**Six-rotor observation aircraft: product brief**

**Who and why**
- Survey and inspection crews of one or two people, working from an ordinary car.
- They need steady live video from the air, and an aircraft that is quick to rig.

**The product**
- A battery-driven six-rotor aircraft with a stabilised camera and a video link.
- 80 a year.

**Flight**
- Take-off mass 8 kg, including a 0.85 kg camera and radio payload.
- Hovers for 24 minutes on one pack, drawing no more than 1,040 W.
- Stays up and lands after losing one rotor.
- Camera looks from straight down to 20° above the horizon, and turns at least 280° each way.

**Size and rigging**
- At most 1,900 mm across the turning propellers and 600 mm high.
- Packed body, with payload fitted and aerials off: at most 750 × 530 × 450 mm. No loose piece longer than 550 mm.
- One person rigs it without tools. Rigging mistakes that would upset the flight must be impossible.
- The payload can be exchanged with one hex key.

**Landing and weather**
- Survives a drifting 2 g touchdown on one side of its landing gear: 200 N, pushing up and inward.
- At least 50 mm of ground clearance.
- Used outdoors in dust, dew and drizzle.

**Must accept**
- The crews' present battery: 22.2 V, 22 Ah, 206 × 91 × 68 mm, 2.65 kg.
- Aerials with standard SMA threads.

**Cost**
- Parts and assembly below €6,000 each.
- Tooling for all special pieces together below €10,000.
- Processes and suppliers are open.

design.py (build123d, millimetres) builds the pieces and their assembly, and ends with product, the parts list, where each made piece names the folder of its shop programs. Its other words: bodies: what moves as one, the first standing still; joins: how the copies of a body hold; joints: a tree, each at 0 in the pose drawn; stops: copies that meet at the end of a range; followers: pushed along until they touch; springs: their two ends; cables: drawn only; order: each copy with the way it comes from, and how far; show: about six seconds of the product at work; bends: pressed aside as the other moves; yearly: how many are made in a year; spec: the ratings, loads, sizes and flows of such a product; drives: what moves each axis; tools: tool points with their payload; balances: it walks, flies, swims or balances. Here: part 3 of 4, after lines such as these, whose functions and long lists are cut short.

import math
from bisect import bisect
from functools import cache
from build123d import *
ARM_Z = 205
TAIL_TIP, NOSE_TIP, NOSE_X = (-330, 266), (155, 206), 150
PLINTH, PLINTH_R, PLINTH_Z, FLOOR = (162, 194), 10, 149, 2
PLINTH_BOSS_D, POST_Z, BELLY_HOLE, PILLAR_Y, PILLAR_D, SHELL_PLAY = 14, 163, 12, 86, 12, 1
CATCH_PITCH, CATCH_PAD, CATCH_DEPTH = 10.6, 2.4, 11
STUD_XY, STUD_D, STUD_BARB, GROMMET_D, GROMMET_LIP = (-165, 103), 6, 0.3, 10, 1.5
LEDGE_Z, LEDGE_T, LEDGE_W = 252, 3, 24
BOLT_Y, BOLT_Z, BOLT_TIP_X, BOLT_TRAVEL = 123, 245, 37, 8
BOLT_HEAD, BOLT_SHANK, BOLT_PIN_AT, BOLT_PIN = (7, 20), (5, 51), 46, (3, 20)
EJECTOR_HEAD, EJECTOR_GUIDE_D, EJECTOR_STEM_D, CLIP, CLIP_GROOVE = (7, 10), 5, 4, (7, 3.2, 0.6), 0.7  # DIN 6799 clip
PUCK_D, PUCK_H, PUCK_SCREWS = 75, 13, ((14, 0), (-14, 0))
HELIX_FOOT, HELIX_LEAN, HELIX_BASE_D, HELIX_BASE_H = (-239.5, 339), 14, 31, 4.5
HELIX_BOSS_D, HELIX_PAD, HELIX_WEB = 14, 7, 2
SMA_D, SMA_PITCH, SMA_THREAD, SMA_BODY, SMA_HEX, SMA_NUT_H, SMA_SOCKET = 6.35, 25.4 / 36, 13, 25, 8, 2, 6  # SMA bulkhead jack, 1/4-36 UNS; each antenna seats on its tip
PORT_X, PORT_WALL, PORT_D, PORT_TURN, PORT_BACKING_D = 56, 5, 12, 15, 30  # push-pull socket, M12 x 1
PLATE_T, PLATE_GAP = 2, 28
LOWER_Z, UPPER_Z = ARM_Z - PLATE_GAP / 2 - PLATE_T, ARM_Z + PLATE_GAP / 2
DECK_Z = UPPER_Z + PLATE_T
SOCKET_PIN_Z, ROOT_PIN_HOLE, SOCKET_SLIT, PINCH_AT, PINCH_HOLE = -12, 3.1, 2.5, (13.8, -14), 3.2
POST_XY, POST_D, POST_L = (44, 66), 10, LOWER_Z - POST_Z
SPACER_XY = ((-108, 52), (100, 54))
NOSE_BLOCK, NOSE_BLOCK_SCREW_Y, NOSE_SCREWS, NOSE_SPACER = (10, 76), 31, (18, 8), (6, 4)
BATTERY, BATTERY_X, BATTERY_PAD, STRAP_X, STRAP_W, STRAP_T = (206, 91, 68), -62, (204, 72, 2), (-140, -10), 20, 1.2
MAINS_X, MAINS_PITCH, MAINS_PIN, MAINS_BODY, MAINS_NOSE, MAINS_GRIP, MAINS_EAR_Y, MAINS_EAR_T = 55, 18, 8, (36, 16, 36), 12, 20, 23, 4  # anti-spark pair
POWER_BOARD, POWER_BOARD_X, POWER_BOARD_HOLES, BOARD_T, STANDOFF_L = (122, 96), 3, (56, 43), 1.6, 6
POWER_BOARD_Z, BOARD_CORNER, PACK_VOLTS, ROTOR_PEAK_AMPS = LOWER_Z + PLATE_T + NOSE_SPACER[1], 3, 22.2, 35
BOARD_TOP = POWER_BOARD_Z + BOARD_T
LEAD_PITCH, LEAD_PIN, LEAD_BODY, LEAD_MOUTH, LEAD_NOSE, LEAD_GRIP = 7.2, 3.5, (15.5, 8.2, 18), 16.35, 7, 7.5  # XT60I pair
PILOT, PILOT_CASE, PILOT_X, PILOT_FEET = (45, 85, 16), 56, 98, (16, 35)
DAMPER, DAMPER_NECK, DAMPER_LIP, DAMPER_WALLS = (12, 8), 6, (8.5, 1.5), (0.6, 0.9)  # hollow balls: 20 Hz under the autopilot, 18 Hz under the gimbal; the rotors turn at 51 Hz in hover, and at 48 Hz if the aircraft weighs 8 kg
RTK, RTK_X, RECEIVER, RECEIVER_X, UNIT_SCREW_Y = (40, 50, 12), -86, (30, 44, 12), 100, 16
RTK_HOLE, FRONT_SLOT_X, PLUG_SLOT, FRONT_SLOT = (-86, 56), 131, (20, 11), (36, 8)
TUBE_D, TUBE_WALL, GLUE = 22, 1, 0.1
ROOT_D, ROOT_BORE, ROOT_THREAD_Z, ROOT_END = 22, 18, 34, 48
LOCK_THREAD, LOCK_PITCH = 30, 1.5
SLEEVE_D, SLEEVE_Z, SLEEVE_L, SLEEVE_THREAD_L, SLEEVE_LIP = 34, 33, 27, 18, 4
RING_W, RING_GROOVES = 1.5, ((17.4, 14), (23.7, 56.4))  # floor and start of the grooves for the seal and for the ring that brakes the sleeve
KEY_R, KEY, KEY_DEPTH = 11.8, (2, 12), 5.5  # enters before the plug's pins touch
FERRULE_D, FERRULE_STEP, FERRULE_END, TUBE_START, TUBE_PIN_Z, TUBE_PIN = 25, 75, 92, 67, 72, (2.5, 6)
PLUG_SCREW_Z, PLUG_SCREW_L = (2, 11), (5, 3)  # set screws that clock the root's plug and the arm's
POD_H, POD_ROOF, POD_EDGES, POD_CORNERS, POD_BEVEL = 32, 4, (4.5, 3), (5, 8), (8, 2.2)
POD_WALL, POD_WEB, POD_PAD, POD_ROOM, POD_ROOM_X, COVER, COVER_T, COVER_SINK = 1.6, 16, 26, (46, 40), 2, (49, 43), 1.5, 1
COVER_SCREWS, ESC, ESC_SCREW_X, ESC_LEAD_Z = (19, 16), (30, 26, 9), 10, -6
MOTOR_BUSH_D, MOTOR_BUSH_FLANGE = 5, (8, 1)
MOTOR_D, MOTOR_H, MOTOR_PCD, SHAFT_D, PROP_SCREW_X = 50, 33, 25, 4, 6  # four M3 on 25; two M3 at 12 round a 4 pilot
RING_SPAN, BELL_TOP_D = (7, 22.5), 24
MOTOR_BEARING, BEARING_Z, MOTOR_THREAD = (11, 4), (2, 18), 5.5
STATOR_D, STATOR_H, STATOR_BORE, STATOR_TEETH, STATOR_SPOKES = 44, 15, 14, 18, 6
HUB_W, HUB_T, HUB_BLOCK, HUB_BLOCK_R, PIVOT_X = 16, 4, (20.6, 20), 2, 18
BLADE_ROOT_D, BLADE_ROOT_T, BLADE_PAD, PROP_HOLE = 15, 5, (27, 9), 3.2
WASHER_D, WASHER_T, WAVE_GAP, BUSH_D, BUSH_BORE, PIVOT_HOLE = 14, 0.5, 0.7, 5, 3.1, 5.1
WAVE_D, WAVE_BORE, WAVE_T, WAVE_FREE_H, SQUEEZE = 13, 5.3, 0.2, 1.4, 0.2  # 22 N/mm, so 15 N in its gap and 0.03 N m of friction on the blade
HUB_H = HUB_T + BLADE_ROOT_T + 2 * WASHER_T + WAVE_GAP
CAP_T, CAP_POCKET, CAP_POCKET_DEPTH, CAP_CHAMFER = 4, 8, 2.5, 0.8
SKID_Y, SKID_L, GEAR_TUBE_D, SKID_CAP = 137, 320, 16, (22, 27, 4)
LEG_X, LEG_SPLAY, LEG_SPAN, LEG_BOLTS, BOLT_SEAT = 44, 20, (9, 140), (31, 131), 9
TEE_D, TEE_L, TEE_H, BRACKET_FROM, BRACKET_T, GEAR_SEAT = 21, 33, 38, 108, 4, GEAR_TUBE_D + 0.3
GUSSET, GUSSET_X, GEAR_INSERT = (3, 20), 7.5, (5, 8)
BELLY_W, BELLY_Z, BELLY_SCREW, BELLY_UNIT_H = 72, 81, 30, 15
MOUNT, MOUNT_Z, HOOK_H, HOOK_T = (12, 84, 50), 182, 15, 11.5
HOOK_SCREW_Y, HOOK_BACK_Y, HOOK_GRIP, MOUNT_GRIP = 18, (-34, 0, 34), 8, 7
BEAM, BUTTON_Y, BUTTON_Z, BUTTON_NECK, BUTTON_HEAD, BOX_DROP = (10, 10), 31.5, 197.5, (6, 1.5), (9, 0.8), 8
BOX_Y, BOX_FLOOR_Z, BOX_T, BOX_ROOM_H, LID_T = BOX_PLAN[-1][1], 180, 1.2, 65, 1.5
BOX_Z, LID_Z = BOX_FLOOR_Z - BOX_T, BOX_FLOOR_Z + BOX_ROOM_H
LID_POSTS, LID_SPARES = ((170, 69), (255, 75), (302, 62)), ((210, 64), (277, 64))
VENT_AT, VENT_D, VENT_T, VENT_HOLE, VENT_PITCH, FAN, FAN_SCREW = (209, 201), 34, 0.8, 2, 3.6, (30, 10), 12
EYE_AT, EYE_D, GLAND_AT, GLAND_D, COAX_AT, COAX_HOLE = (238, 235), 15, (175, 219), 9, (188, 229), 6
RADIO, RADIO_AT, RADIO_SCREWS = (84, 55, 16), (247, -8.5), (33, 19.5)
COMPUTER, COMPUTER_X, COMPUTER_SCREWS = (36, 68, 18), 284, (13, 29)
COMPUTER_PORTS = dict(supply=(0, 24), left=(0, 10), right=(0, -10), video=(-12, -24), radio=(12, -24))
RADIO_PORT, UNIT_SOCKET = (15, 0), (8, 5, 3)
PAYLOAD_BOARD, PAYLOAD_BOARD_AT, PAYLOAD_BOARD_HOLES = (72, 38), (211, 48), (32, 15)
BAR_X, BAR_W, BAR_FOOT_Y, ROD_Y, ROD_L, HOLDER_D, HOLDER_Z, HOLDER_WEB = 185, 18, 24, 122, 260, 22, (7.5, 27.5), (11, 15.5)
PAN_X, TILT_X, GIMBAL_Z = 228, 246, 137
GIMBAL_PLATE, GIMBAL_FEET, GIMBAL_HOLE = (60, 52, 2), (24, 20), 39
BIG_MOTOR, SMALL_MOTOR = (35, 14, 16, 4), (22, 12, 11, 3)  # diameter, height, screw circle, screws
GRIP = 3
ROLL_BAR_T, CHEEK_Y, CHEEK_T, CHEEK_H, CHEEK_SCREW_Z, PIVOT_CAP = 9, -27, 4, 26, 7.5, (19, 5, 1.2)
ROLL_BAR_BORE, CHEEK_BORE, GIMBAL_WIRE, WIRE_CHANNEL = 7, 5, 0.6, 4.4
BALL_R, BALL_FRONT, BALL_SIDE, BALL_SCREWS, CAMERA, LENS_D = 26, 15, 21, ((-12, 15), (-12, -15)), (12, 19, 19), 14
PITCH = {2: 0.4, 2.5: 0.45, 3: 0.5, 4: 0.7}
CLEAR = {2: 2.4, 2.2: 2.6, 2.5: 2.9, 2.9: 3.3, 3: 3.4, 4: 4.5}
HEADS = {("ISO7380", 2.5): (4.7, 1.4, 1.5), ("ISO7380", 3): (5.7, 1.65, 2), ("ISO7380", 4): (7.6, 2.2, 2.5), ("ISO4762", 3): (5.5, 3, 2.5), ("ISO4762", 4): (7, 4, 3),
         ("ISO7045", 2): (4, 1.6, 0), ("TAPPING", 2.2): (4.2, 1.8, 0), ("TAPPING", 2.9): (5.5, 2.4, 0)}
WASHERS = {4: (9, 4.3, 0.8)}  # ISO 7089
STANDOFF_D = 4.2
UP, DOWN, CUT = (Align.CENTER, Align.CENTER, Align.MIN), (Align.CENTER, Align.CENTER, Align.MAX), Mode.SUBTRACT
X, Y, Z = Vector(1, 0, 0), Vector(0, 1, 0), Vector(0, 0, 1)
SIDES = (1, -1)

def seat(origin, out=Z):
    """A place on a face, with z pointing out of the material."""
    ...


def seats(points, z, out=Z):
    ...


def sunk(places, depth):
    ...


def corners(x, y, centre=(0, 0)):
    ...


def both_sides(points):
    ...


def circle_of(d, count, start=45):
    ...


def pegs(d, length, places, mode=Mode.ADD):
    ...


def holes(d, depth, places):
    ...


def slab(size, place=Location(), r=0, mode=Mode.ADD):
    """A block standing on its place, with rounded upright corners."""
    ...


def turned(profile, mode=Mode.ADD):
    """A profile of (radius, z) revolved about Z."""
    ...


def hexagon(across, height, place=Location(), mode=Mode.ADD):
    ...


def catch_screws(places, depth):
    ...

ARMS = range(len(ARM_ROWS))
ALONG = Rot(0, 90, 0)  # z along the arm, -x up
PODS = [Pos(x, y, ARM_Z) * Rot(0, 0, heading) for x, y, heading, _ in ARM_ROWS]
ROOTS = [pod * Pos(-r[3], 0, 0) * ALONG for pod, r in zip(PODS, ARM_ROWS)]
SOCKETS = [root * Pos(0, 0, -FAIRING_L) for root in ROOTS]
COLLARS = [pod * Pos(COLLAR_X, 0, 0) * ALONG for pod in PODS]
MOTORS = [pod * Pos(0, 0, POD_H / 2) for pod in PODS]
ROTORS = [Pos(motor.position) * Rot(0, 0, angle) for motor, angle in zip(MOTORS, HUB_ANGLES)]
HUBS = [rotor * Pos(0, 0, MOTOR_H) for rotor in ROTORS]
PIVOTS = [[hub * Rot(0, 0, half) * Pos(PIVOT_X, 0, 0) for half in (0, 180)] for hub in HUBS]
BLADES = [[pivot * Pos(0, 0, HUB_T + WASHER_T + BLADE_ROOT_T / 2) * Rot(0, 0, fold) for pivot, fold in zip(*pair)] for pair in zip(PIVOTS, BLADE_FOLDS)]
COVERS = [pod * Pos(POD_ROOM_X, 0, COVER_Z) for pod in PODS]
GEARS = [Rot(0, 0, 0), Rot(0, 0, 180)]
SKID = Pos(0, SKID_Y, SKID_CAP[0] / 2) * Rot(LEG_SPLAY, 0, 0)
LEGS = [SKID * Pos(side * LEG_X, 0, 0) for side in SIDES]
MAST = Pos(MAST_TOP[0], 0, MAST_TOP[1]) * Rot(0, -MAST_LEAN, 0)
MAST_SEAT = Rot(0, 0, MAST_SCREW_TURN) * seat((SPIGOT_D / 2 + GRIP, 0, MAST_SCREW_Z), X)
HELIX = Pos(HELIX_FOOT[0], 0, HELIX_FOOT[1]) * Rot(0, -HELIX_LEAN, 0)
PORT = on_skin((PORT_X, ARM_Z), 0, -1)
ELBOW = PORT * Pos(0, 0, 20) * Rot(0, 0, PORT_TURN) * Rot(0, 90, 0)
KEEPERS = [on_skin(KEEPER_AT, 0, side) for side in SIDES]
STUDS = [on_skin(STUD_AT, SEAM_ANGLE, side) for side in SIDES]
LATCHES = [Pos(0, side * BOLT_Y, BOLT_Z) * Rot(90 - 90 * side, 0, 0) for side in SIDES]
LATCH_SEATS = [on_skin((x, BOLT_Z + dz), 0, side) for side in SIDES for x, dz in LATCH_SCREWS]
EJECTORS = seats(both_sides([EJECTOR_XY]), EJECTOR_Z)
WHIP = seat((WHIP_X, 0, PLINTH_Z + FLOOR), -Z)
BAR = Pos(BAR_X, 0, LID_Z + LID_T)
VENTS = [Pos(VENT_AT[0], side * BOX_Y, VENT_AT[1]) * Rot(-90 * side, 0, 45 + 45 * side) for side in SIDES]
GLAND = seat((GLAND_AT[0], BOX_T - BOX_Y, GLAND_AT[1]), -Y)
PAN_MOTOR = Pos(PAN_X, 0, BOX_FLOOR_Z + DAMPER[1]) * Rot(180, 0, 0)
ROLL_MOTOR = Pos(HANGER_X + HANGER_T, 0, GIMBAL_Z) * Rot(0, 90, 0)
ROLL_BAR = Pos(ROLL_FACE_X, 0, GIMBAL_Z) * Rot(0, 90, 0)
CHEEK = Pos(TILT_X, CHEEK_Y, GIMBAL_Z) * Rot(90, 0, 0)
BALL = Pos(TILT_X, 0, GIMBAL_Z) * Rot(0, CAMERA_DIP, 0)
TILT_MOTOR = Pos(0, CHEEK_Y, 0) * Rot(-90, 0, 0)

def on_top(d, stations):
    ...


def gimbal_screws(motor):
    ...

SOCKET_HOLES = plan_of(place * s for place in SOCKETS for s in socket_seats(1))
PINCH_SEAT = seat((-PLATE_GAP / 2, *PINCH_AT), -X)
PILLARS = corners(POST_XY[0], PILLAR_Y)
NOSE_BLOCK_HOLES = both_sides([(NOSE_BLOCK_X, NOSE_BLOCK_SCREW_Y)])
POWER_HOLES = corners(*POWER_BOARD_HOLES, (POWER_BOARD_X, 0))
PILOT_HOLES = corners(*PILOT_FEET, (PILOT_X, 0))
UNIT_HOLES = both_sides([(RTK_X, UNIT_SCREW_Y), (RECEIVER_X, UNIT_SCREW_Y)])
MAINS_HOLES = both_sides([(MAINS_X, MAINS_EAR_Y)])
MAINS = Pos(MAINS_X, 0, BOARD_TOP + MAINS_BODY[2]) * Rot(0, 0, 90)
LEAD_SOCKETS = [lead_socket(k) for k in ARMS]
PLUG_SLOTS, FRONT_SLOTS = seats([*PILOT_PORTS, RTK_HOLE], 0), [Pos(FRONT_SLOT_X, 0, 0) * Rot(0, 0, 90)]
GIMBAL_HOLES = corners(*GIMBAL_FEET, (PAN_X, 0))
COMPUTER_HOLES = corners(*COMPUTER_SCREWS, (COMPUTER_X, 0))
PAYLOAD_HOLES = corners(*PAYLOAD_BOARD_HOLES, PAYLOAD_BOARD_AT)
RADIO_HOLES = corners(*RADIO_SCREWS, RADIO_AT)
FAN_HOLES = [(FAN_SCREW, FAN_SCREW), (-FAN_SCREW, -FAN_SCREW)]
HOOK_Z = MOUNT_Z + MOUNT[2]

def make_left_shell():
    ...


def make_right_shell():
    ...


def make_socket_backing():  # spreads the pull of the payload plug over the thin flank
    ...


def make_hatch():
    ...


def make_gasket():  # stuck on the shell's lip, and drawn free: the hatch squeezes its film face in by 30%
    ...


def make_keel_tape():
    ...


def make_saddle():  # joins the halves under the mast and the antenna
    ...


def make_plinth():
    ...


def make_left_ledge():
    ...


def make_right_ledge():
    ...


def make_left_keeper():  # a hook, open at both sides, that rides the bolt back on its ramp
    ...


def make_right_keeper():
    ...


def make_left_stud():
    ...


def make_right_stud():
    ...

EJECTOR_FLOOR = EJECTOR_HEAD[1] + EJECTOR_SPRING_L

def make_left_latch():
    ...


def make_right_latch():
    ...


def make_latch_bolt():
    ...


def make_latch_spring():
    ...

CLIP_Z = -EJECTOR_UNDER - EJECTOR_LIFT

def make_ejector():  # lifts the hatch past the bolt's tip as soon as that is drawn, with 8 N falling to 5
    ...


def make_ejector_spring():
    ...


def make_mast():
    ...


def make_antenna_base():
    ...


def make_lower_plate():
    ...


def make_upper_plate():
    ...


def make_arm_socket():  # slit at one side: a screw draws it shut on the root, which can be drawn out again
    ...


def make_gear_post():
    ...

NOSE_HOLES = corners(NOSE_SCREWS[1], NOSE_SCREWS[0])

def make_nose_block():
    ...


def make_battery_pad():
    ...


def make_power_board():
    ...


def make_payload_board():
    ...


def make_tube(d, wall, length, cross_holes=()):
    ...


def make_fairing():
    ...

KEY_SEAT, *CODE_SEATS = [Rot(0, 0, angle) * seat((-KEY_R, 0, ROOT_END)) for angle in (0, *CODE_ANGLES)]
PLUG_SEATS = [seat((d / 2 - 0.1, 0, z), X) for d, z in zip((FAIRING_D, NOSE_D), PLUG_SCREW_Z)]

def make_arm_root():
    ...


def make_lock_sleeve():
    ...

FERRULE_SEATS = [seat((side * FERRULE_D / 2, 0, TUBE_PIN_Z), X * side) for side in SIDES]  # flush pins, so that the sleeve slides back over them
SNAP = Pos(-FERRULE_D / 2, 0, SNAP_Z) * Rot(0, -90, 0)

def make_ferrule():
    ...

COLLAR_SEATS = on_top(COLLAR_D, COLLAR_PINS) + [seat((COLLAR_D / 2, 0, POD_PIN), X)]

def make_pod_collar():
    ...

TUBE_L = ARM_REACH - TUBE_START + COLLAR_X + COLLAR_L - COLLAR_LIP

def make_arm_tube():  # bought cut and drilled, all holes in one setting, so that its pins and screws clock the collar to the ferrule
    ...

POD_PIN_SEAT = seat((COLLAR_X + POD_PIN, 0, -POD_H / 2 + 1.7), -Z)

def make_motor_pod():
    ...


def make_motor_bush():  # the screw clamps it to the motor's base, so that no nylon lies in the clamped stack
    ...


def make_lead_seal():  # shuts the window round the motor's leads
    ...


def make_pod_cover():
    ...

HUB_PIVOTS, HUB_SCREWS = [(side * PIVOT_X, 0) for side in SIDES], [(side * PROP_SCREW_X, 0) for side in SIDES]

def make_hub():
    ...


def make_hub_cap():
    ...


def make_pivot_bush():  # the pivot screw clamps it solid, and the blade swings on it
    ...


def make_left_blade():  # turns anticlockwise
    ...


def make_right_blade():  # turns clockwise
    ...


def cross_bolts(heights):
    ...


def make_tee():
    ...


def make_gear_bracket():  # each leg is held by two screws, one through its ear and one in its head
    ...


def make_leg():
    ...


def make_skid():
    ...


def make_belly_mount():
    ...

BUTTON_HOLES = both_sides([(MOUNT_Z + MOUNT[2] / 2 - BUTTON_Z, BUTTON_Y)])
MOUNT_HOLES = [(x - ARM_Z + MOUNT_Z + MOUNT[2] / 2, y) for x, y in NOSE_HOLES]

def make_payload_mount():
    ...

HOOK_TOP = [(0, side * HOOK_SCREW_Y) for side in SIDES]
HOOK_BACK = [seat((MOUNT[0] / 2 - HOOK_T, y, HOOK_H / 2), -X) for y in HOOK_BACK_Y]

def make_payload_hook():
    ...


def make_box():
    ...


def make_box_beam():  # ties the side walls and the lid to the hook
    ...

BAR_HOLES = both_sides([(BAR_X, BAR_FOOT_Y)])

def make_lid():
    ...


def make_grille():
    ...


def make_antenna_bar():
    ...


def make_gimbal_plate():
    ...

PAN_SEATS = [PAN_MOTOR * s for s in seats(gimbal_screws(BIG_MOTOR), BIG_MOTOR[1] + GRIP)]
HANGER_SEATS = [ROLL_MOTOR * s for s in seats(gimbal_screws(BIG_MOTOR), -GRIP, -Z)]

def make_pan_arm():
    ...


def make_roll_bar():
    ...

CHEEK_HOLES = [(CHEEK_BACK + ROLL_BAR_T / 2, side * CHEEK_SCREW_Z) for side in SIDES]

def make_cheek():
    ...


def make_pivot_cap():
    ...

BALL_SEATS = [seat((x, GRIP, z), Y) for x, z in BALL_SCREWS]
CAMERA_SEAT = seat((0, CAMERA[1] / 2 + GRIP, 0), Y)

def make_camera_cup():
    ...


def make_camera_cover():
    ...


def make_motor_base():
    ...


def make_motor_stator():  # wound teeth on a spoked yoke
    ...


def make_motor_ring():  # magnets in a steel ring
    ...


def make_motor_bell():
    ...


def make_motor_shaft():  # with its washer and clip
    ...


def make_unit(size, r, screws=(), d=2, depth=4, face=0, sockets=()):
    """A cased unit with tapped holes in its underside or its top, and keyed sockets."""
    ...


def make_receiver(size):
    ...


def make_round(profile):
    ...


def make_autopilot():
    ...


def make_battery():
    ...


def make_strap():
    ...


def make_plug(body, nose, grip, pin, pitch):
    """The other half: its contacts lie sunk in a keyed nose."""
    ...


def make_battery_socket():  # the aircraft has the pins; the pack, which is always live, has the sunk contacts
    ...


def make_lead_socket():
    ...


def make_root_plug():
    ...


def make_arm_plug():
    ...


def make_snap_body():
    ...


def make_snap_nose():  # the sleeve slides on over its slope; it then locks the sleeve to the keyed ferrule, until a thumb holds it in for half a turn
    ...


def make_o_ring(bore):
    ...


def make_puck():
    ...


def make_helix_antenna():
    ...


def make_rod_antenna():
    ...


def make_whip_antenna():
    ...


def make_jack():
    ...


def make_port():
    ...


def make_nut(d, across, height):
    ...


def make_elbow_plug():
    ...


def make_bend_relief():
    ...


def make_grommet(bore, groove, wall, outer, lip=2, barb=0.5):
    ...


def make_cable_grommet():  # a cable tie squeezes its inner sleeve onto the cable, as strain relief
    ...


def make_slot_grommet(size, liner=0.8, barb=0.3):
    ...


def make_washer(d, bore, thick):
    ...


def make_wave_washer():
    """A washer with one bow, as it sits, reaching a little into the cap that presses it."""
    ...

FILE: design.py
def make_damper(wall, base):
    """A hollow ball whose necks are pushed through a base sheet below and a plate above."""
    (d, h), neck, (lip, lip_h) = DAMPER, DAMPER_NECK / 2, DAMPER_LIP
    low, high = -base, h + PLATE_T

    def belly(inset, mode):
        with BuildSketch(Plane.XZ) as half:
            with Locations((0, h / 2)):
                Circle(d / 2 - inset)
                Rectangle(d, h - 2 * inset, align=(Align.MIN, Align.CENTER), mode=Mode.INTERSECT)
        revolve(half.sketch, Axis.Z, mode=mode)

    with BuildPart() as p:
        turned([(0, low - lip_h), (neck - 0.5, low - lip_h), (lip / 2, low), (neck, low), (neck, high), (lip / 2, high), (neck - 0.5, high + lip_h), (0, high + lip_h)])
        belly(0, Mode.ADD)
        belly(wall, CUT)
        holes(neck, high - low + 2 * lip_h, [Pos(0, 0, high + lip_h)])
    return p.part


def make_clip():
    outer, bore, thick = CLIP
    with BuildPart() as p:
        add(make_washer(outer, bore, thick))
        slab((outer, 0.85 * bore, thick), Pos(outer / 2, 0, 0), mode=CUT)
    return p.part


def make_insert(d, length):
    return make_round([(d / 2, -length), (d / 2 + 0.5, -length), (d / 2 + 0.5, 0), (d / 2, 0)])


def make_spacer(d, across, length, depth):
    with BuildPart() as p:
        hexagon(across, length)
        holes(d, depth, [seat((0, 0, 0), -Z), seat((0, 0, length))])
    return p.part


def make_skid_cap():
    d, length, end = SKID_CAP
    with BuildPart() as p:
        pegs(d, length, [Pos(0, 0, end - length)])
        fillet(p.edges().group_by(Axis.Z)[-1], 8)
        holes(GEAR_TUBE_D - 0.6, length, [Location()])
    return p.part


def make_belly_unit():
    with BuildPart() as p:
        slab((BELLY_W - 2, BELLY_W - 2, BELLY_UNIT_H), Pos(0, 0, -BELLY_UNIT_H), 7)
        slab((44, 44, 22), r=4)
        turned([(0, -BELLY_UNIT_H), (10, -BELLY_UNIT_H), (10, -BELLY_UNIT_H - 8), (8, -BELLY_UNIT_H - 10), (6, -BELLY_UNIT_H - 9), (0, -BELLY_UNIT_H - 9)])
        holes(CLEAR[2.9], BELLY_UNIT_H, seats(corners(BELLY_SCREW, BELLY_SCREW), 0))
        holes(6.5, BELLY_UNIT_H, seats(corners(BELLY_SCREW, BELLY_SCREW), -GRIP))
    return p.part


def make_fan():
    side, thick = FAN
    with BuildPart() as p:
        slab((side, side, thick), r=2.5)
        holes(side - 2, thick, [Pos(0, 0, thick)])
        pegs(15, thick - 1, [Location()])
        with PolarLocations(10.5, 3):
            Box(8, 1.5, 1.5, align=UP)
        with Locations((0, 0, 5)), PolarLocations(10, 7):
            Box(6.5, 6, 0.7, rotation=(40, 0, 0))
        holes(3.2, thick, seats(corners(FAN_SCREW, FAN_SCREW), thick))
    return p.part


def make_eye():
    r = EYE_D / 2
    return make_round([(0, -20), (r + 1, -20), (r + 1, -BOX_T), (r, -BOX_T), (r, 0.5), (r - 1.5, 0.5), (r - 3.5, -1.5), (0, -1)])


def make_gimbal_stator(motor):
    d, h = motor[:2]
    with BuildPart() as p:
        turned([(3.53, 0), (d / 2, 0), (d / 2, h / 2 - 0.5), (3.53, h / 2 - 0.5)])
        holes(2, 4, seats(gimbal_screws(motor), 0, -Z))
    return p.part


def make_gimbal_rotor(motor):
    d, h = motor[:2]
    with BuildPart() as p:
        turned([(2.5, 0.5), (3.5, 0.5), (3.5, h / 2 - 0.4), (d / 2, h / 2 - 0.4), (d / 2, h - 1), (d / 2 - 1, h), (2.5, h)])
        holes(2, 4, seats(gimbal_screws(motor), h))
    return p.part


def make_camera():
    with BuildPart() as p:
        Box(*CAMERA)
        pegs(LENS_D, BALL_FRONT + 0.5, [seat((0, 0, 0), X)])
        holes(LENS_D - 4, 1, [seat((BALL_FRONT + 0.5, 0, 0), X)])
        holes(2, 4, sunk([CAMERA_SEAT], GRIP))
    return p.part


def make_set_screw(d, length):
    with BuildPart() as p:
        turned([(0, -length), (0.38 * d, -length), (d / 2, -length + 0.12 * d), (d / 2, 0), (0, 0)])
        hexagon(0.45 * d, 0.4 * length, Pos(0, 0, -0.4 * length), CUT)
    return p.part


def make_screw(standard, d, length):
    if standard == "ISO4026":
        return make_set_screw(d, length)
    across, high, key = HEADS[standard, d]
    r, tip = across / 2, [(0.2, -length), (d / 2, -length + 0.8 * d)] if standard == "TAPPING" else [(0.38 * d, -length), (d / 2, -length + 0.12 * d)]
    crown = [(r, high - 0.1 * d), (r - 0.1 * d, high)] if standard == "ISO4762" else [(r, 0.2 * high), (0.8 * r, 0.65 * high), (0.45 * r, high)]
    with BuildPart() as p:
        turned([(0, -length), *tip, (d / 2, 0), (r, 0), *crown, (0, high)])
        if key:
            hexagon(key, high, Pos(0, 0, 0.4 * high), CUT)
        else:
            for turn in (0, 90):
                slab((d, 0.2 * d, high), Pos(0, 0, 0.45 * high) * Rot(0, 0, turn), mode=CUT)
    return p.part


def make_dowel(d, length):
    return make_round([(0, 0), (0.4 * d, 0), (d / 2, 0.1 * d), (d / 2, length - 0.1 * d), (0.4 * d, length), (0, length)])


# ================================================================ screws: standard, diameter, length and seats
# Every screw and nut in metal is set with medium threadlocker.
def each(frames, places):
    return [frame * place for frame in frames for place in places]


GEAR_BOLTS = each(each(GEARS, LEGS), cross_bolts([0, *LEG_BOLTS]))
NOSE_BLOCK_PLACE = Pos(NOSE_X - NOSE_SPACER[1], 0, ARM_Z) * ALONG
MOUNT_PLACE = Pos(NOSE_X, 0, MOUNT_Z + MOUNT[2] / 2) * ALONG
BUTTONS = each([MOUNT_PLACE], seats(BUTTON_HOLES, MOUNT[0]))
HOOK_PLACE = Pos(NOSE_X + MOUNT[0] / 2, 0, HOOK_Z)
TILT_STATOR = Pos(TILT_X, 0, GIMBAL_Z) * TILT_MOTOR
SCREWS = {
    "Lower plate screw": ("ISO7380", 3, 8, seats(SOCKET_HOLES + NOSE_BLOCK_HOLES + both_sides(SPACER_XY), LOWER_Z, -Z)),
    "Upper plate screw": ("ISO7380", 3, 8, seats(SOCKET_HOLES + NOSE_BLOCK_HOLES + both_sides(SPACER_XY), DECK_Z)),
    "Root screw": ("ISO7380", 3, 8, each(SOCKETS, on_top(PLATE_GAP + 2 * PLATE_T, [SOCKET_PIN_Z]))),
    "Pinch screw": ("ISO7380", 3, 25, each(SOCKETS, sunk([PINCH_SEAT], -PLATE_T))),
    "Root plug screw": ("ISO4026", 2, PLUG_SCREW_L[0], each(ROOTS, PLUG_SEATS[:1])),
    "Arm plug screw": ("ISO4026", 2, PLUG_SCREW_L[1], each(ROOTS, PLUG_SEATS[1:])),
    "Pillar screw": ("ISO4762", 4, 50, seats(PILLARS, LOWER_Z + PLATE_T)),
    "Post screw": ("ISO7380", 4, 10, seats(corners(*POST_XY), LOWER_Z + PLATE_T)),
    "Gear screw": ("ISO7380", 4, 25, seats(corners(*POST_XY), PLINTH_Z - BRACKET_T - WASHERS[4][2], -Z)),
    "Gear bolt": ("ISO7380", 2.5, 20, GEAR_BOLTS),
    "Power board screw": ("ISO7380", 3, 12, seats(POWER_HOLES, BOARD_TOP)),
    "Receiver screw": ("ISO7045", 2, 16, seats(UNIT_HOLES, LOWER_Z + PLATE_T + RTK[2])),
    "Battery socket screw": ("ISO7380", 3, 16, seats(MAINS_HOLES, BOARD_TOP + MAINS_EAR_T)),
    "Belly mount screw": ("TAPPING", 2.9, 9.5, seats(corners(BELLY_SCREW, BELLY_SCREW), PLINTH_Z + FLOOR)),
    "Belly unit screw": ("TAPPING", 2.9, 9.5, seats(corners(BELLY_SCREW, BELLY_SCREW), BELLY_Z - GRIP, -Z)),
    "Puck screw": ("ISO7380", 2.5, 6, each([MAST], seats(PUCK_SCREWS, -PUCK_H - GRIP, -Z))),
    "Mast screw": ("TAPPING", 2.9, 9.5, [MAST * MAST_SEAT]),
    "Latch screw": ("TAPPING", 2.2, 9.5, LATCH_SEATS),
    "Catch screw": ("ISO7380", 3, 8, catch_screws(KEEPERS + STUDS, 0)),
    "Collar screw": ("ISO7045", 2, 3, each(COLLARS, COLLAR_SEATS[:2])),
    "Pod screw": ("ISO7045", 2, 5, each(PODS, [POD_PIN_SEAT])),
    "Motor screw": ("ISO4762", 3, 10, each(MOTORS, seats(circle_of(MOTOR_PCD, 4), -POD_ROOF - MOTOR_BUSH_FLANGE[1], -Z))),
    "Controller screw": ("ISO7045", 2, 5, each(COVERS, seats([(side * ESC_SCREW_X, 0) for side in SIDES], 0, -Z))),
    "Cover screw": ("TAPPING", 2.2, 6.5, each(COVERS, seats(corners(*COVER_SCREWS), 0, -Z))),
    "Pivot screw": ("ISO7380", 3, 12, each(HUBS, seats(HUB_PIVOTS, HUB_H + CAP_T - CAP_POCKET_DEPTH))),
    "Propeller screw": ("ISO7380", 3, 18, each(HUBS, seats(HUB_SCREWS, HUB_H + CAP_T - CAP_POCKET_DEPTH))),
    "Mount screw": ("ISO4762", 3, 20, each([MOUNT_PLACE], seats(MOUNT_HOLES, MOUNT_GRIP))),
    "Button screw": ("ISO7380", 3, 10, sunk(BUTTONS, -BUTTON_NECK[1] - BUTTON_HEAD[1])),
    "Hook screw": ("ISO4762", 4, 16, each([HOOK_PLACE], seats(HOOK_TOP, HOOK_GRIP))),
    "Box screw": ("ISO4762", 3, 16, each([HOOK_PLACE], sunk(HOOK_BACK, HOOK_T - HOOK_GRIP))),
    "Box floor screw": ("ISO7380", 2.5, 6, seats(both_sides(LID_POSTS[1:]), BOX_Z, -Z)),
    "Lid screw": ("ISO7380", 2.5, 6, seats(both_sides(LID_POSTS), LID_Z + LID_T)),
    "Radio screw": ("ISO7045", 2, 5, seats(RADIO_HOLES, LID_Z + LID_T)),
    "Spare screw": ("ISO7045", 2, 4, seats(both_sides(LID_SPARES), LID_Z + LID_T)),  # with nuts
    "Computer screw": ("ISO7045", 2, 4, seats(COMPUTER_HOLES, BOX_Z, -Z)),
    "Payload board screw": ("ISO7380", 3, 6, seats(PAYLOAD_HOLES, BOX_Z + STANDOFF_L + BOARD_T)),
    "Fan screw": ("ISO7380", 3, 16, each(VENTS, seats(FAN_HOLES, VENT_T))),
    "Bar screw": ("TAPPING", 2.9, 9.5, seats(BAR_HOLES, LID_Z, -Z)),
    "Pan motor screw": ("ISO7045", 2, 5, each([PAN_MOTOR], seats(gimbal_screws(BIG_MOTOR), -GIMBAL_PLATE[2], -Z))),
    "Pan arm screw": ("ISO7045", 2, 6, PAN_SEATS),
    "Roll motor screw": ("ISO7045", 2, 6, HANGER_SEATS),
    "Roll bar screw": ("ISO7045", 2, 6, each([ROLL_BAR], seats(gimbal_screws(BIG_MOTOR), GRIP))),
    "Cheek screw": ("ISO7045", 2, 8, each([CHEEK], seats(CHEEK_HOLES, CHEEK_T))),
    "Tilt motor screw": ("ISO7045", 2, 6, each([CHEEK], seats(gimbal_screws(SMALL_MOTOR), GRIP))),
    "Camera cup screw": ("ISO7045", 2, 6, each([BALL * TILT_MOTOR], seats(gimbal_screws(SMALL_MOTOR), SMALL_MOTOR[1] + GRIP))),
    "Camera screw": ("ISO7045", 2, 6, [BALL * CAMERA_SEAT]),
    "Camera cover screw": ("TAPPING", 2.2, 9.5, each([BALL], BALL_SEATS)),
}


def copies(piece, places):
    return [place * piece for place in places]


def screws(name):
    return copies(make_screw(*SCREWS[name][:3]), SCREWS[name][3])


def washers(name):
    size = WASHERS[SCREWS[name][1]]
    return copies(make_washer(*size), sunk(SCREWS[name][3], size[2]))


CORNER_ARMS = (0, 2, 3, 5)
BATTERY_Z = DECK_Z + BATTERY_PAD[2]
JACKS = [HELIX * Pos(0, 0, -HELIX_WEB), *[BAR * Pos(0, side * ROD_Y, HOLDER_WEB[0]) for side in SIDES], WHIP]
JACK_NUTS = sunk(JACKS[1:3], HOLDER_WEB[0] - HOLDER_WEB[1]) + sunk([WHIP], -FLOOR)
ANTENNAS = sunk(JACKS, SMA_SOCKET - SMA_THREAD)
SNAPS = each(ROOTS, [SNAP])
FANS = [VENTS[0] * Pos(0, 0, -BOX_T - FAN[1]), VENTS[1] * Pos(0, 0, -BOX_T) * Rot(180, 0, 0)]  # one blows in, the other out
BLADE_TOP = HUB_T + WASHER_T + BLADE_ROOT_T
BOLTS = [latch * Pos(BOLT_TIP_X, 0, 0) * ALONG for latch in LATCHES]

if __name__ == "__main__":
    assembly = Compound(children=[
        Location() * make_left_shell(),  # Left shell-1
        Location() * make_right_shell(),  # Right shell-1
        Location() * make_keel_tape(),  # Keel tape-1
        Location() * make_saddle(),  # Saddle-1
        Location() * make_plinth(),  # Plinth-1
        Location() * make_left_ledge(),  # Left ledge-1
        Location() * make_right_ledge(),  # Right ledge-1
        Location() * make_hatch(),  # Hatch-1
        Location() * make_gasket(),  # Gasket-1
        Location() * make_left_keeper(),  # Left keeper-1
        Location() * make_right_keeper(),  # Right keeper-1
        Location() * make_left_stud(),  # Left stud-1
        Location() * make_right_stud(),  # Right stud-1
        *copies(make_insert(3, 4), catch_screws(KEEPERS + STUDS, CATCH_PAD)),  # Insert
        *copies(make_grommet(STUD_D, GROMMET_D, LEDGE_T, GROMMET_D + 2 * GROMMET_LIP, barb=GROMMET_LIP), seats(both_sides([STUD_XY]), LEDGE_Z)),  # Stud grommet
        Location() * make_left_latch(),  # Left latch-1
        Location() * make_right_latch(),  # Right latch-1
        *copies(make_latch_bolt(), BOLTS),  # Latch bolt
        *copies(make_latch_spring(), sunk(BOLTS, -BOLT_HEAD[1])),  # Latch spring
        *copies(make_dowel(*BOLT_PIN), each(BOLTS, [seat((0, -BOLT_SHANK[0] / 2, BOLT_PIN_AT), Y)])),  # Latch pin
        *copies(make_ejector(), EJECTORS),  # Ejector
        *copies(make_ejector_spring(), sunk(EJECTORS, EJECTOR_FLOOR)),  # Ejector spring
        *copies(make_clip(), sunk(EJECTORS, CLIP[2] - CLIP_Z)),  # Ejector clip
        MAST * make_mast(),  # Mast-1
        MAST * make_puck(),  # Satellite puck-1
        HELIX * make_antenna_base(),  # Antenna base-1
        ANTENNAS[0] * make_helix_antenna(),  # Helical antenna-1
        ANTENNAS[3] * make_whip_antenna(),  # Whip antenna-1
        *copies(make_jack(), JACKS),  # Antenna jack
        Location() * make_socket_backing(),  # Socket backing-1
        PORT * make_port(),  # Payload socket-1
        PORT * Pos(0, 0, -PORT_WALL - 2.5) * make_nut(PORT_D, 14, 2.5),  # Socket nut-1
        PORT * make_elbow_plug(),  # Payload plug-1
        ELBOW * make_bend_relief(),  # Bend relief-1
        Pos(0, 0, LOWER_Z) * make_lower_plate(),  # Lower plate-1
        Pos(0, 0, UPPER_Z) * make_upper_plate(),  # Upper plate-1
        *copies(make_slot_grommet(PLUG_SLOT), sunk(PLUG_SLOTS, -UPPER_Z)),  # Plug slot grommet
        *copies(make_slot_grommet(FRONT_SLOT), sunk(FRONT_SLOTS, -LOWER_Z) + sunk(FRONT_SLOTS, -UPPER_Z)),  # Front slot grommet
        *copies(make_arm_socket(), SOCKETS),  # Arm socket
        *copies(make_gear_post(), seats(corners(*POST_XY), POST_Z)),  # Gear post
        *copies(make_spacer(3, 5.5, PLATE_GAP, 8), seats(both_sides(SPACER_XY), LOWER_Z + PLATE_T)),  # Plate spacer
        NOSE_BLOCK_PLACE * make_nose_block(),  # Nose block-1
        *copies(make_tube(NOSE_SPACER[0], 1.4, NOSE_SPACER[1]), each([NOSE_BLOCK_PLACE], seats(NOSE_HOLES, 0)) + seats(POWER_HOLES + MAINS_HOLES, LOWER_Z + PLATE_T)),  # Round spacer
        *copies(make_tube(STANDOFF_D, 0.6, STANDOFF_L), seats(PAYLOAD_HOLES, BOX_Z)),  # Standoff
        Pos(POWER_BOARD_X, 0, POWER_BOARD_Z) * make_power_board(),  # Power board-1
        *copies(make_lead_socket(), LEAD_SOCKETS),  # Lead socket
        *copies(make_plug(LEAD_BODY, LEAD_NOSE, LEAD_GRIP, LEAD_PIN, LEAD_PITCH), LEAD_SOCKETS),  # Lead plug
        Pos(RTK_X, 0, LOWER_Z + PLATE_T) * make_receiver(RTK),  # Satellite receiver-1
        Pos(RECEIVER_X, 0, LOWER_Z + PLATE_T) * make_receiver(RECEIVER),  # Control receiver-1
        *copies(make_nut(3, 5.5, 2.4), seats(POWER_HOLES + MAINS_HOLES, LOWER_Z, -Z)),  # Board nut
        *copies(make_nut(2, 4, 1.6), seats(UNIT_HOLES, LOWER_Z, -Z)),  # Receiver nut
        *copies(make_damper(DAMPER_WALLS[0], PLATE_T), seats(PILOT_HOLES, DECK_Z)),  # Autopilot damper
        Pos(PILOT_X, 0, DECK_Z + DAMPER[1]) * make_autopilot(),  # Autopilot-1
        Pos(BATTERY_X, 0, DECK_Z) * make_battery_pad(),  # Battery pad-1
        Pos(BATTERY_X, 0, BATTERY_Z) * make_battery(),  # Battery-1
        *copies(make_strap(), [Pos(x, 0, UPPER_Z) for x in STRAP_X]),  # Battery strap
        MAINS * make_battery_socket(),  # Battery socket-1
        MAINS * make_plug(MAINS_BODY, MAINS_NOSE, MAINS_GRIP, MAINS_PIN, MAINS_PITCH),  # Battery plug-1
        *copies(make_fairing(), ROOTS),  # Fairing
        *copies(make_arm_root(), ROOTS),  # Arm root
        *copies(make_dowel(*KEY), each(ROOTS, sunk([KEY_SEAT], KEY_DEPTH))),  # Arm key
        *copies(make_dowel(*KEY), sunk([ROOTS[k] * CODE_SEATS[k % 2] for k in ARMS], KEY_DEPTH)),  # Code pin
        *copies(make_root_plug(), ROOTS),  # Root plug
        *copies(make_arm_plug(), ROOTS),  # Arm plug
        *copies(make_ferrule(), ROOTS),  # Ferrule
        *copies(make_dowel(*TUBE_PIN), sunk([ROOTS[k] * CODE_SEATS[1 - k % 2] for k in ARMS], -0.1)),  # Blanking pin
        *copies(make_snap_body(), SNAPS),  # Sleeve catch body
        *copies(make_snap_nose(), SNAPS),  # Sleeve catch
        *copies(make_dowel(*TUBE_PIN), each(ROOTS, sunk(FERRULE_SEATS, TUBE_PIN[1] + 0.1))),  # Tube pin
        *copies(make_o_ring(17), sunk(ROOTS, -RING_GROOVES[0][1] - RING_W / 2)),  # Arm seal
        *copies(make_o_ring(23.5), sunk(ROOTS, -RING_GROOVES[1][1] - RING_W / 2)),  # Sleeve ring
        *copies(make_lock_sleeve(), sunk(ROOTS, -SLEEVE_Z)),  # Lock sleeve
        *copies(make_arm_tube(), sunk(ROOTS, -TUBE_START)),  # Arm tube
        *copies(make_pod_collar(), COLLARS),  # Pod collar
        *copies(make_motor_pod(), PODS),  # Motor pod
        *copies(make_motor_bush(), each(MOTORS, seats(circle_of(MOTOR_PCD, 4), -POD_ROOF))),  # Motor bush
        *copies(make_lead_seal(), PODS),  # Lead seal
        *copies(make_pod_cover(), COVERS),  # Pod cover
        *copies(make_unit(ESC, 2, [(side * ESC_SCREW_X, 0) for side in SIDES]), sunk(COVERS, -COVER_T)),  # Speed controller
        *copies(make_motor_base(), MOTORS),  # Motor base
        *copies(make_motor_stator(), MOTORS),  # Motor stator
        *copies(make_tube(MOTOR_BEARING[0], (MOTOR_BEARING[0] - SHAFT_D) / 2, MOTOR_BEARING[1]), each(MOTORS, [Pos(0, 0, z) for z in BEARING_Z])),  # Motor bearing
        *copies(make_motor_shaft(), ROTORS),  # Motor shaft
        *copies(make_motor_ring(), ROTORS),  # Motor ring
        *copies(make_motor_bell(), ROTORS),  # Motor bell
        *copies(make_hub(), HUBS),  # Hub
        *copies(make_hub_cap(), sunk(HUBS, -HUB_H)),  # Hub cap
        *copies(make_pivot_bush(), sunk(sum(PIVOTS, []), -HUB_T)),  # Pivot bush
        *copies(make_washer(WASHER_D, PIVOT_HOLE, WASHER_T), each(sum(PIVOTS, []), [Pos(0, 0, HUB_T), Pos(0, 0, BLADE_TOP)])),  # Blade washer
        *copies(make_wave_washer(), sunk(sum(PIVOTS, []), -BLADE_TOP - WASHER_T)),  # Wave washer
        *copies(make_right_blade(), sum(BLADES[0::2], [])),  # Clockwise blade
        *copies(make_left_blade(), sum(BLADES[1::2], [])),  # Anticlockwise blade

        *copies(make_gear_bracket(), GEARS),  # Gear bracket
        *copies(make_insert(4, GEAR_INSERT[1]), each(GEARS, seats([(side * POST_XY[0], PILLAR_Y) for side in SIDES], PLINTH_Z))),  # Gear insert
        *copies(make_leg(), each(GEARS, sunk(LEGS, -LEG_SPAN[0]))),  # Leg
        *copies(make_tee(), each(GEARS, LEGS)),  # Tee
        *copies(make_skid(), each(GEARS, [SKID * Pos(-SKID_L / 2, 0, 0) * ALONG])),  # Skid
        *copies(make_skid_cap(), each(GEARS, [SKID * seat((side * SKID_L / 2, 0, 0), X * side) for side in SIDES])),  # Skid cap
        *copies(make_nut(2.5, 5, 2), sunk(GEAR_BOLTS, 2 * BOLT_SEAT + 2)),  # Gear nut
        Pos(0, 0, BELLY_Z) * make_belly_mount(),  # Belly mount-1
        Pos(0, 0, BELLY_Z) * make_belly_unit(),  # Belly unit-1
        MOUNT_PLACE * make_payload_mount(),  # Payload mount-1
        HOOK_PLACE * make_payload_hook(),  # Payload hook-1
        Location() * make_box(),  # Box-1
        Location() * make_box_beam(),  # Box beam-1
        *copies(make_washer(BUTTON_NECK[0], 3.2, BUTTON_NECK[1]), BUTTONS),  # Button spacer
        *copies(make_washer(BUTTON_HEAD[0], 3.2, BUTTON_HEAD[1]), sunk(BUTTONS, -BUTTON_NECK[1])),  # Button washer
        *copies(make_spacer(2.5, 4.5, BOX_ROOM_H, 7), seats(both_sides(LID_POSTS[1:]), BOX_FLOOR_Z)),  # Lid spacer
        Pos(0, 0, LID_Z) * make_lid(),  # Lid-1
        *copies(make_nut(2, 4, 1.6), seats(both_sides(LID_SPARES), LID_Z, -Z)),  # Spare nut
        *copies(make_grille(), VENTS),  # Grille
        *copies(make_fan(), FANS),  # Fan
        *copies(make_nut(3, 5.5, 2.4), each(VENTS, seats(FAN_HOLES, -BOX_T - FAN[1], -Z))),  # Fan nut
        *copies(make_eye(), [seat((EYE_AT[0], side * BOX_Y, EYE_AT[1]), Y * side) for side in SIDES]),  # Side camera
        GLAND * make_cable_grommet(),  # Cable grommet-1
        GLAND * Pos(0, 0, -5.2) * make_washer(9.6, 7.2, 2.5),  # Cable tie-1
        *copies(make_grommet(2.9, COAX_HOLE, BOX_T, 8, 1.2, 0.3), [seat((COAX_AT[0], side * (BOX_Y - BOX_T), COAX_AT[1]), Y * side) for side in SIDES]),  # Coax grommet
        Pos(*RADIO_AT, LID_Z - RADIO[2]) * make_unit(RADIO, 3, corners(*RADIO_SCREWS), face=RADIO[2], sockets=seats([RADIO_PORT], 0, -Z)),  # Data radio-1
        Pos(COMPUTER_X, 0, BOX_FLOOR_Z) * make_unit(COMPUTER, 3, corners(*COMPUTER_SCREWS), sockets=seats(COMPUTER_PORTS.values(), COMPUTER[2])),  # Video computer-1
        Pos(*PAYLOAD_BOARD_AT, BOX_Z + STANDOFF_L) * make_payload_board(),  # Payload board-1
        BAR * make_antenna_bar(),  # Antenna bar-1
        *copies(make_nut(SMA_D, SMA_HEX, SMA_NUT_H), JACK_NUTS),  # Jack nut
        *copies(make_rod_antenna(), ANTENNAS[1:3]),  # Rod antenna
        *copies(make_damper(DAMPER_WALLS[1], BOX_T), seats(GIMBAL_HOLES, BOX_FLOOR_Z)),  # Gimbal damper
        Pos(PAN_MOTOR.position) * make_gimbal_plate(),  # Gimbal plate-1
        *copies(make_gimbal_stator(BIG_MOTOR), [PAN_MOTOR, ROLL_MOTOR]),  # Gimbal stator
        *copies(make_gimbal_rotor(BIG_MOTOR), [PAN_MOTOR, ROLL_MOTOR]),  # Gimbal rotor
        Location() * make_pan_arm(),  # Pan arm-1
        ROLL_BAR * make_roll_bar(),  # Roll bar-1
        ROLL_BAR * make_washer(ROLL_BAR_BORE - GLUE, 5.2, ROLL_BAR_T),  # Cable bush-1
        CHEEK * make_cheek(),  # Cheek-1
        CHEEK * Pos(0, 0, GRIP) * make_pivot_cap(),  # Pivot cap-1
        TILT_STATOR * make_gimbal_stator(SMALL_MOTOR),  # Tilt stator-1
        BALL * TILT_MOTOR * make_gimbal_rotor(SMALL_MOTOR),  # Tilt rotor-1
        BALL * make_camera_cup(),  # Camera cup-1
        BALL * make_camera_cover(),  # Camera cover-1
        BALL * make_camera(),  # Camera-1
        *screws("Lower plate screw"),  # Lower plate screw
        *screws("Upper plate screw"),  # Upper plate screw
        *screws("Root screw"),  # Root screw
        *screws("Pinch screw"),  # Pinch screw
        *screws("Root plug screw"),  # Root plug screw
        *screws("Arm plug screw"),  # Arm plug screw
        *screws("Pillar screw"),  # Pillar screw
        *screws("Post screw"),  # Post screw
        *screws("Gear screw"),  # Gear screw
        *washers("Gear screw"),  # Gear washer
        *screws("Gear bolt"),  # Gear bolt
        *screws("Power board screw"),  # Power board screw
        *screws("Receiver screw"),  # Receiver screw
        *screws("Battery socket screw"),  # Battery socket screw
        *screws("Belly mount screw"),  # Belly mount screw
        *screws("Belly unit screw"),  # Belly unit screw
        *screws("Puck screw"),  # Puck screw
        *screws("Mast screw"),  # Mast screw
        *screws("Latch screw"),  # Latch screw
        *screws("Catch screw"),  # Catch screw
        *screws("Collar screw"),  # Collar screw
        *screws("Pod screw"),  # Pod screw
        *screws("Motor screw"),  # Motor screw
        *screws("Controller screw"),  # Controller screw
        *screws("Cover screw"),  # Cover screw
        *screws("Pivot screw"),  # Pivot screw
        *screws("Propeller screw"),  # Propeller screw
        *screws("Mount screw"),  # Mount screw
        *screws("Button screw"),  # Button screw
        *screws("Hook screw"),  # Hook screw
        *screws("Box screw"),  # Box screw
        *screws("Box floor screw"),  # Box floor screw
        *screws("Lid screw"),  # Lid screw
        *screws("Radio screw"),  # Radio screw
        *screws("Spare screw"),  # Spare screw
        *screws("Computer screw"),  # Computer screw
        *screws("Payload board screw"),  # Payload board screw
        *screws("Fan screw"),  # Fan screw
        *screws("Bar screw"),  # Bar screw
        *screws("Pan motor screw"),  # Pan motor screw
        *screws("Pan arm screw"),  # Pan arm screw
        *screws("Roll motor screw"),  # Roll motor screw
        *screws("Roll bar screw"),  # Roll bar screw
        *screws("Cheek screw"),  # Cheek screw
        *screws("Tilt motor screw"),  # Tilt motor screw
        *screws("Camera cup screw"),  # Camera cup screw
        *screws("Camera screw"),  # Camera screw
        *screws("Camera cover screw"),  # Camera cover screw
    ])


# ================================================================ the product
def made(folder, material, finish, **more):
    return {"folder": folder, "material": material, "finish": finish, **more}


def bought(name, material, finish, grams, threads=(), **more):
    return {"bought": name, "material": material, "finish": finish, "grams": grams, **({"threads": list(threads)} if threads else {}), **more}


def thread(d, start, end, pitch=None, male=False):
    return {"male": male, "d": d, "pitch": pitch or PITCH[d], "from": list(start), "to": list(end)}


def threads_at(d, points, z0, z1):
    return [thread(d, (x, y, z0), (x, y, z1)) for x, y in points]


def on_axis(d, z0, z1, pitch=None, male=False):
    return [thread(d, (0, 0, z0), (0, 0, z1), pitch, male)]


def named(name, count=1, group=0):
    """The copies of a piece in one of several like groups."""
    return [f"{name}-{group * count + k + 1}" for k in range(count)]


def of(group, *names):
    return [f"{name}-{group + 1}" for name in names]


def xyz(v):
    return [round(c, 3) + 0 for c in Vector(v)]


def axis_of(place):
    return place.z_axis.direction


GREY, DARK, BLACK, CARBON = "#55565e paint", "#1b1b1d plastic", "#151517 paint", "#2b2c30 plastic"
ANODISED = "#151517 anodised aluminium"
ALLOY, STRONG, SHEET = "aluminium 6061-T6", "aluminium 7075-T6", "aluminium 5052-H32"
SHELL_PLASTIC = "ABS"
MOTOR = f"brushless outrunner motor {STATOR_D}{STATOR_H}, 320 rpm/V, 22 V 800 W, 23 A continuous, {ROTOR_PEAK_AMPS} A peak"
GIMBAL_MOTOR = "gimbal motor 2804, 12 V 5 W, hollow shaft with six-way slip ring, encoder and driver"
TILT_DRIVE = "gimbal motor 1806, 12 V 3 W, hollow shaft with six-way slip ring, encoder and driver"
SPRING_CATCH = "press-in spring plunger 5 x 7 with a bevelled nose, 5 N"
BLADE = "folding propeller blade 20 x 6, carbon polymer, "
PIECES = {
    "Left shell": made("left_shell", SHELL_PLASTIC, GREY),
    "Right shell": made("right_shell", SHELL_PLASTIC, GREY),
    "Hatch": made("hatch", SHELL_PLASTIC, GREY),
    "Saddle": made("saddle", "PA12", DARK),
    "Plinth": made("plinth", "PA12", GREY),
    "Left ledge": made("left_ledge", "PA12", DARK),
    "Right ledge": made("right_ledge", "PA12", DARK),
    "Left keeper": made("left_keeper", "PA12", DARK),
    "Right keeper": made("right_keeper", "PA12", DARK),
    "Left stud": made("left_stud", "PA12", DARK),
    "Right stud": made("right_stud", "PA12", DARK),
    "Left latch": made("left_latch", "PA12", DARK),
    "Right latch": made("right_latch", "PA12", DARK),
    "Latch bolt": made("latch_bolt", "stainless steel 303", "stainless steel"),
    "Latch spring": made("latch_spring", "stainless steel 304", "stainless steel"),
    "Ejector": made("ejector", ALLOY, "aluminium"),
    "Ejector spring": made("ejector_spring", "stainless steel 304", "stainless steel"),
    "Socket backing": made("socket_backing", "PA12", DARK),
    "Mast": made("mast", "PA12", GREY),
    "Antenna base": made("antenna_base", ALLOY, "aluminium", threads=on_axis(SMA_D, 0, HELIX_BASE_H, SMA_PITCH)),
    "Lower plate": made("lower_plate", "carbon fibre", CARBON),
    "Upper plate": made("upper_plate", "carbon fibre", CARBON),
    "Arm socket": made("arm_socket", ALLOY, ANODISED),
    "Gear post": made("gear_post", ALLOY, ANODISED),
    "Nose block": made("nose_block", ALLOY, ANODISED),
    "Power board": made("power_board", "FR4", "green"),
    "Battery pad": made("battery_pad", "rubber EPDM", "black rubber"),
    "Fairing": made("fairing", "PA12", GREY),
    "Arm root": made("arm_root", STRONG, ANODISED, threads=on_axis(LOCK_THREAD, ROOT_THREAD_Z, ROOT_END, LOCK_PITCH, True)),
    "Ferrule": made("ferrule", STRONG, ANODISED),
    "Lock sleeve": made("lock_sleeve", ALLOY, ANODISED, threads=on_axis(LOCK_THREAD, 0, SLEEVE_THREAD_L, LOCK_PITCH)),
    "Pod collar": made("pod_collar", ALLOY, ANODISED),
    "Motor pod": made("motor_pod", "PA12", DARK),
    "Pod cover": made("pod_cover", SHEET, ANODISED),
    "Hub": made("hub", STRONG, ANODISED),
    "Hub cap": made("hub_cap", STRONG, ANODISED),
    "Pivot bush": made("pivot_bush", "stainless steel 303", "stainless steel"),
    "Gear bracket": made("gear_bracket", "PA12", GREY),
    "Tee": made("tee", "PA12", GREY),
    "Belly mount": made("belly_mount", "PA12", DARK),
    "Payload mount": made("payload_mount", ALLOY, ANODISED),
    "Payload hook": made("payload_hook", ALLOY, ANODISED),
    "Box": made("box", SHEET, "#6d6f77 paint"),
    "Box beam": made("box_beam", ALLOY, "aluminium"),
    "Lid": made("lid", SHEET, "#9a9ca4 paint"),
    "Grille": made("grille", "stainless steel 304", "stainless steel"),
    "Payload board": made("payload_board", "FR4", "green"),
    "Antenna bar": made("antenna_bar", "PA12", GREY),
    "Gimbal plate": made("gimbal_plate", ALLOY, "aluminium"),
    "Pan arm": made("pan_arm", "PA12", DARK),
    "Roll bar": made("roll_bar", ALLOY, ANODISED),
    "Cheek": made("cheek", ALLOY, ANODISED),
    "Pivot cap": made("pivot_cap", ALLOY, ANODISED),
    "Camera cup": made("camera_cup", "PA12", DARK),
    "Camera cover": made("camera_cover", "PA12", DARK),
    "Gasket": bought("soft foam sealing strip 6 x 3, adhesive back, slip-film face, 4 kPa at 30% squeeze", "foam", "black rubber", 3),
    "Keel tape": bought("glass-fibre joining tape 25 mm, laid in epoxy", "fabric", "#b9b79a plastic", 8),
    "Round spacer": bought("round spacer 6 x 3.2 x 4", ALLOY, ANODISED, 0.2),
    "Insert": {"bought": "INSERT M3x4"},
    "Gear insert": {"bought": "INSERT M4x8"},
    "Ejector clip": {"bought": "DIN6799 3.2"},
    "Stud grommet": bought("push-in rubber grommet 6 x 10 x 3, lips 13", "rubber EPDM", "black rubber", 1),
    "Cable grommet": bought("push-in rubber sleeve grommet 4.5 x 9 x 1.2", "rubber EPDM", "black rubber", 1),
    "Coax grommet": bought("push-in rubber grommet 3 x 6 x 1.2", "rubber EPDM", "black rubber", 0.2),
    "Latch pin": {"bought": "ISO2338 3x20"},
    "Plug slot grommet": bought("oval rubber grommet 20 x 11 x 2", "rubber EPDM", "black rubber", 0.3),
    "Front slot grommet": bought("oval rubber grommet 36 x 8 x 2", "rubber EPDM", "black rubber", 0.4),
    "Cable tie": bought("cable tie 2.5 mm", "PA6", DARK, 0.1),
    "Cable bush": bought("nylon spacer 7 x 5.2 x 9", "PA6", "white plastic", 0.2),
    "Button spacer": bought("round spacer 6 x 3.2 x 1.5", "stainless steel 303", "stainless steel", 0.2),
    "Button washer": bought("large washer ISO 7093, 3.2 x 9 x 0.8", "stainless steel 304", "stainless steel", 0.3),
    "Arm key": {"bought": "ISO2338 2x12"},
    "Code pin": {"bought": "ISO2338 2x12"},
    "Blanking pin": {"bought": "ISO2338 2.5x6"},
    "Sleeve catch body": bought(SPRING_CATCH, "stainless steel 303", "stainless steel", 0.6),
    "Sleeve catch": bought(SPRING_CATCH, "stainless steel 303", "stainless steel", 0.3),
    "Tube pin": {"bought": "ISO2338 2.5x6", "finish": "stainless steel"},
    "Arm seal": {"bought": "ORING 17x1"},
    "Sleeve ring": {"bought": "ORING 23.5x1"},
    "Standoff": {"bought": "STANDOFF M3x6"},
    "Blade washer": bought("nylon thrust washer 5.1 x 14 x 0.5", "PA6", DARK, 0.1),
    "Wave washer": bought(f"light wave spring washer {WAVE_BORE} x {WAVE_D} x {WAVE_T}, free height {WAVE_FREE_H}, 22 N/mm", "spring steel", "blackened steel", 0.2, flexible=True),
    "Motor bush": bought("flanged compression limiter M3, 5 x 4", ALLOY, "aluminium", 0.25),
    "Lead seal": bought("polyurethane sealant", "rubber", "black rubber", 0.1),
    "Gear washer": {"bought": "ISO7089 M4"},
    "Board nut": {"bought": "ISO4032 M3"},
    "Receiver nut": {"bought": "ISO4032 M2"},
    "Spare nut": {"bought": "ISO4032 M2"},
    "Fan nut": {"bought": "ISO4032 M3"},
    "Gear nut": {"bought": "ISO4032 M2.5"},
    "Plate spacer": bought("hexagon spacer M3 x 28, tapped both ends", ALLOY, "red paint", 2, on_axis(3, 0, 8) + on_axis(3, PLATE_GAP - 8, PLATE_GAP)),
    "Lid spacer": bought("hexagon spacer M2.5 x 65, tapped both ends", ALLOY, "aluminium", 3, on_axis(2.5, 0, 7) + on_axis(2.5, BOX_ROOM_H - 7, BOX_ROOM_H)),
    "Autopilot damper": bought("push-in damper ball 12 x 8 of soft silicone, 0.3 N/mm", "silicone", "#3a78c8 rubber", 0.5),
    "Gimbal damper": bought("push-in damper ball 12 x 8 of soft silicone, 0.65 N/mm", "silicone", "black rubber", 0.6),
    "Arm tube": bought(f"roll-wrapped carbon tube 22 x 20, {TUBE_L} long, drilled", "carbon fibre", CARBON, 36),
    "Leg": bought("roll-wrapped carbon tube 16 x 14, 131 long", "carbon fibre", CARBON, 10),
    "Skid": bought("roll-wrapped carbon tube 16 x 14, 320 long", "carbon fibre", CARBON, 23),
    "Skid cap": bought("rubber end cap for 16 mm tube", "rubber EPDM", "black rubber", 6),
    "Motor base": bought(MOTOR, ALLOY, "aluminium", 22, threads_at(3, circle_of(MOTOR_PCD, 4), 0, MOTOR_THREAD)),
    "Motor stator": bought(MOTOR, "copper", "copper", 101),
    "Motor bearing": bought(MOTOR, "bearing steel 100Cr6", "steel", 1.7),
    "Motor shaft": bought(MOTOR, "stainless steel 420", "steel", 4),
    "Motor ring": bought(MOTOR, "steel", BLACK, 40),
    "Motor bell": bought(MOTOR, ALLOY, "aluminium", 14, threads_at(3, HUB_SCREWS, MOTOR_H, RING_SPAN[1] + 2)),
    "Clockwise blade": bought(BLADE + "clockwise", "carbon fibre", "#3c3e45 plastic", 17),
    "Anticlockwise blade": bought(BLADE + "anticlockwise", "carbon fibre", "#3c3e45 plastic", 17),
    "Speed controller": bought("brushless speed controller 6S 50 A with current limit, potted, on a tapped heat spreader", ALLOY, "#202830 plastic", 20, threads_at(2, [(side * ESC_SCREW_X, 0) for side in SIDES], 0, 4)),
    "Root plug": bought("round keyed connector, socket half, 2 x 40 A and signal", "PA6-GF30", "#d8a818 plastic", 6),
    "Arm plug": bought("round keyed connector, pin half, 2 x 40 A and signal", "PA6-GF30", "#d8a818 plastic", 5),
    "Battery": bought("lithium polymer battery 6S 22.2 V 22 Ah 25 C, with protection board, short-circuit cut-out and thermistor", "PVC", "#23262e plastic", 2650),
    "Battery strap": bought("hook-and-loop battery strap 20 mm, with buckle", "fabric", "#a01818 plastic", 10),
    "Battery socket": bought("keyed anti-spark connector 110 A, 300 A peak, shrouded pin half for a board", "PA6-GF30", DARK, 22),
    "Battery plug": bought("keyed anti-spark connector 110 A, 300 A peak, lead half with sunk contacts", "PA6-GF30", DARK, 22),
    "Lead socket": bought("XT60I connector 30 A, 60 A peak, with signal contact, pin half for a board", "PA6", "#d8a818 plastic", 4),
    "Lead plug": bought("XT60I connector 30 A, 60 A peak, with signal contact, lead half", "PA6", "#d8a818 plastic", 3.5),
    "Autopilot": bought("flight controller 5 V 3 W with inertial sensors and barometer", "PC", "#d86a14 plastic", 75),
    "Satellite receiver": bought("RTK satellite receiver 5 V 1 W", ALLOY, BLACK, 35),
    "Control receiver": bought("control and telemetry receiver 5 V 1 W, with remote motor cut and antenna socket", "ABS", DARK, 20),
    "Satellite puck": bought("satellite receiver puck 5 V with compass and arming button", "ABS", DARK, 49, threads_at(2.5, PUCK_SCREWS, -PUCK_H, 5 - PUCK_H)),
    "Helical antenna": bought("helical satellite antenna, SMA", "ABS", DARK, 22, on_axis(SMA_D, 0, SMA_SOCKET, SMA_PITCH)),
    "Rod antenna": bought("rod antenna 260 mm, SMA", "ABS", DARK, 28, on_axis(SMA_D, 0, SMA_SOCKET, SMA_PITCH)),
    "Whip antenna": bought("2.4 GHz whip antenna 60 mm, SMA", "ABS", DARK, 5, on_axis(SMA_D, 0, SMA_SOCKET, SMA_PITCH)),
    "Antenna jack": bought("SMA bulkhead jack with boot", "brass C360", DARK, 6, on_axis(SMA_D, 0, SMA_THREAD, SMA_PITCH, True)),
    "Jack nut": bought("SMA panel nut", "brass C360", "brass", 0.5, on_axis(SMA_D, 0, SMA_NUT_H, SMA_PITCH)),
    "Payload socket": bought("push-pull panel socket M12 x 1, 8 poles", "brass C360", "chrome", 8, on_axis(PORT_D, -14, 0, 1, True)),
    "Socket nut": bought("panel nut M12 x 1", "brass C360", "chrome", 1.5, on_axis(PORT_D, 0, 2.5, 1)),
    "Payload plug": bought("push-pull elbow plug, 8 poles", "brass C360", "chrome", 22),
    "Bend relief": bought("cable bend relief for 4.5 mm cable", "TPU", "#e6c832 plastic", 1.5),
    "Belly unit": bought("downward camera with laser rangefinder 5 V 3 W", "ABS", DARK, 90),
    "Fan": bought("fan 30 x 10, 5 V 0.6 W", "PBT-GF30", DARK, 8),
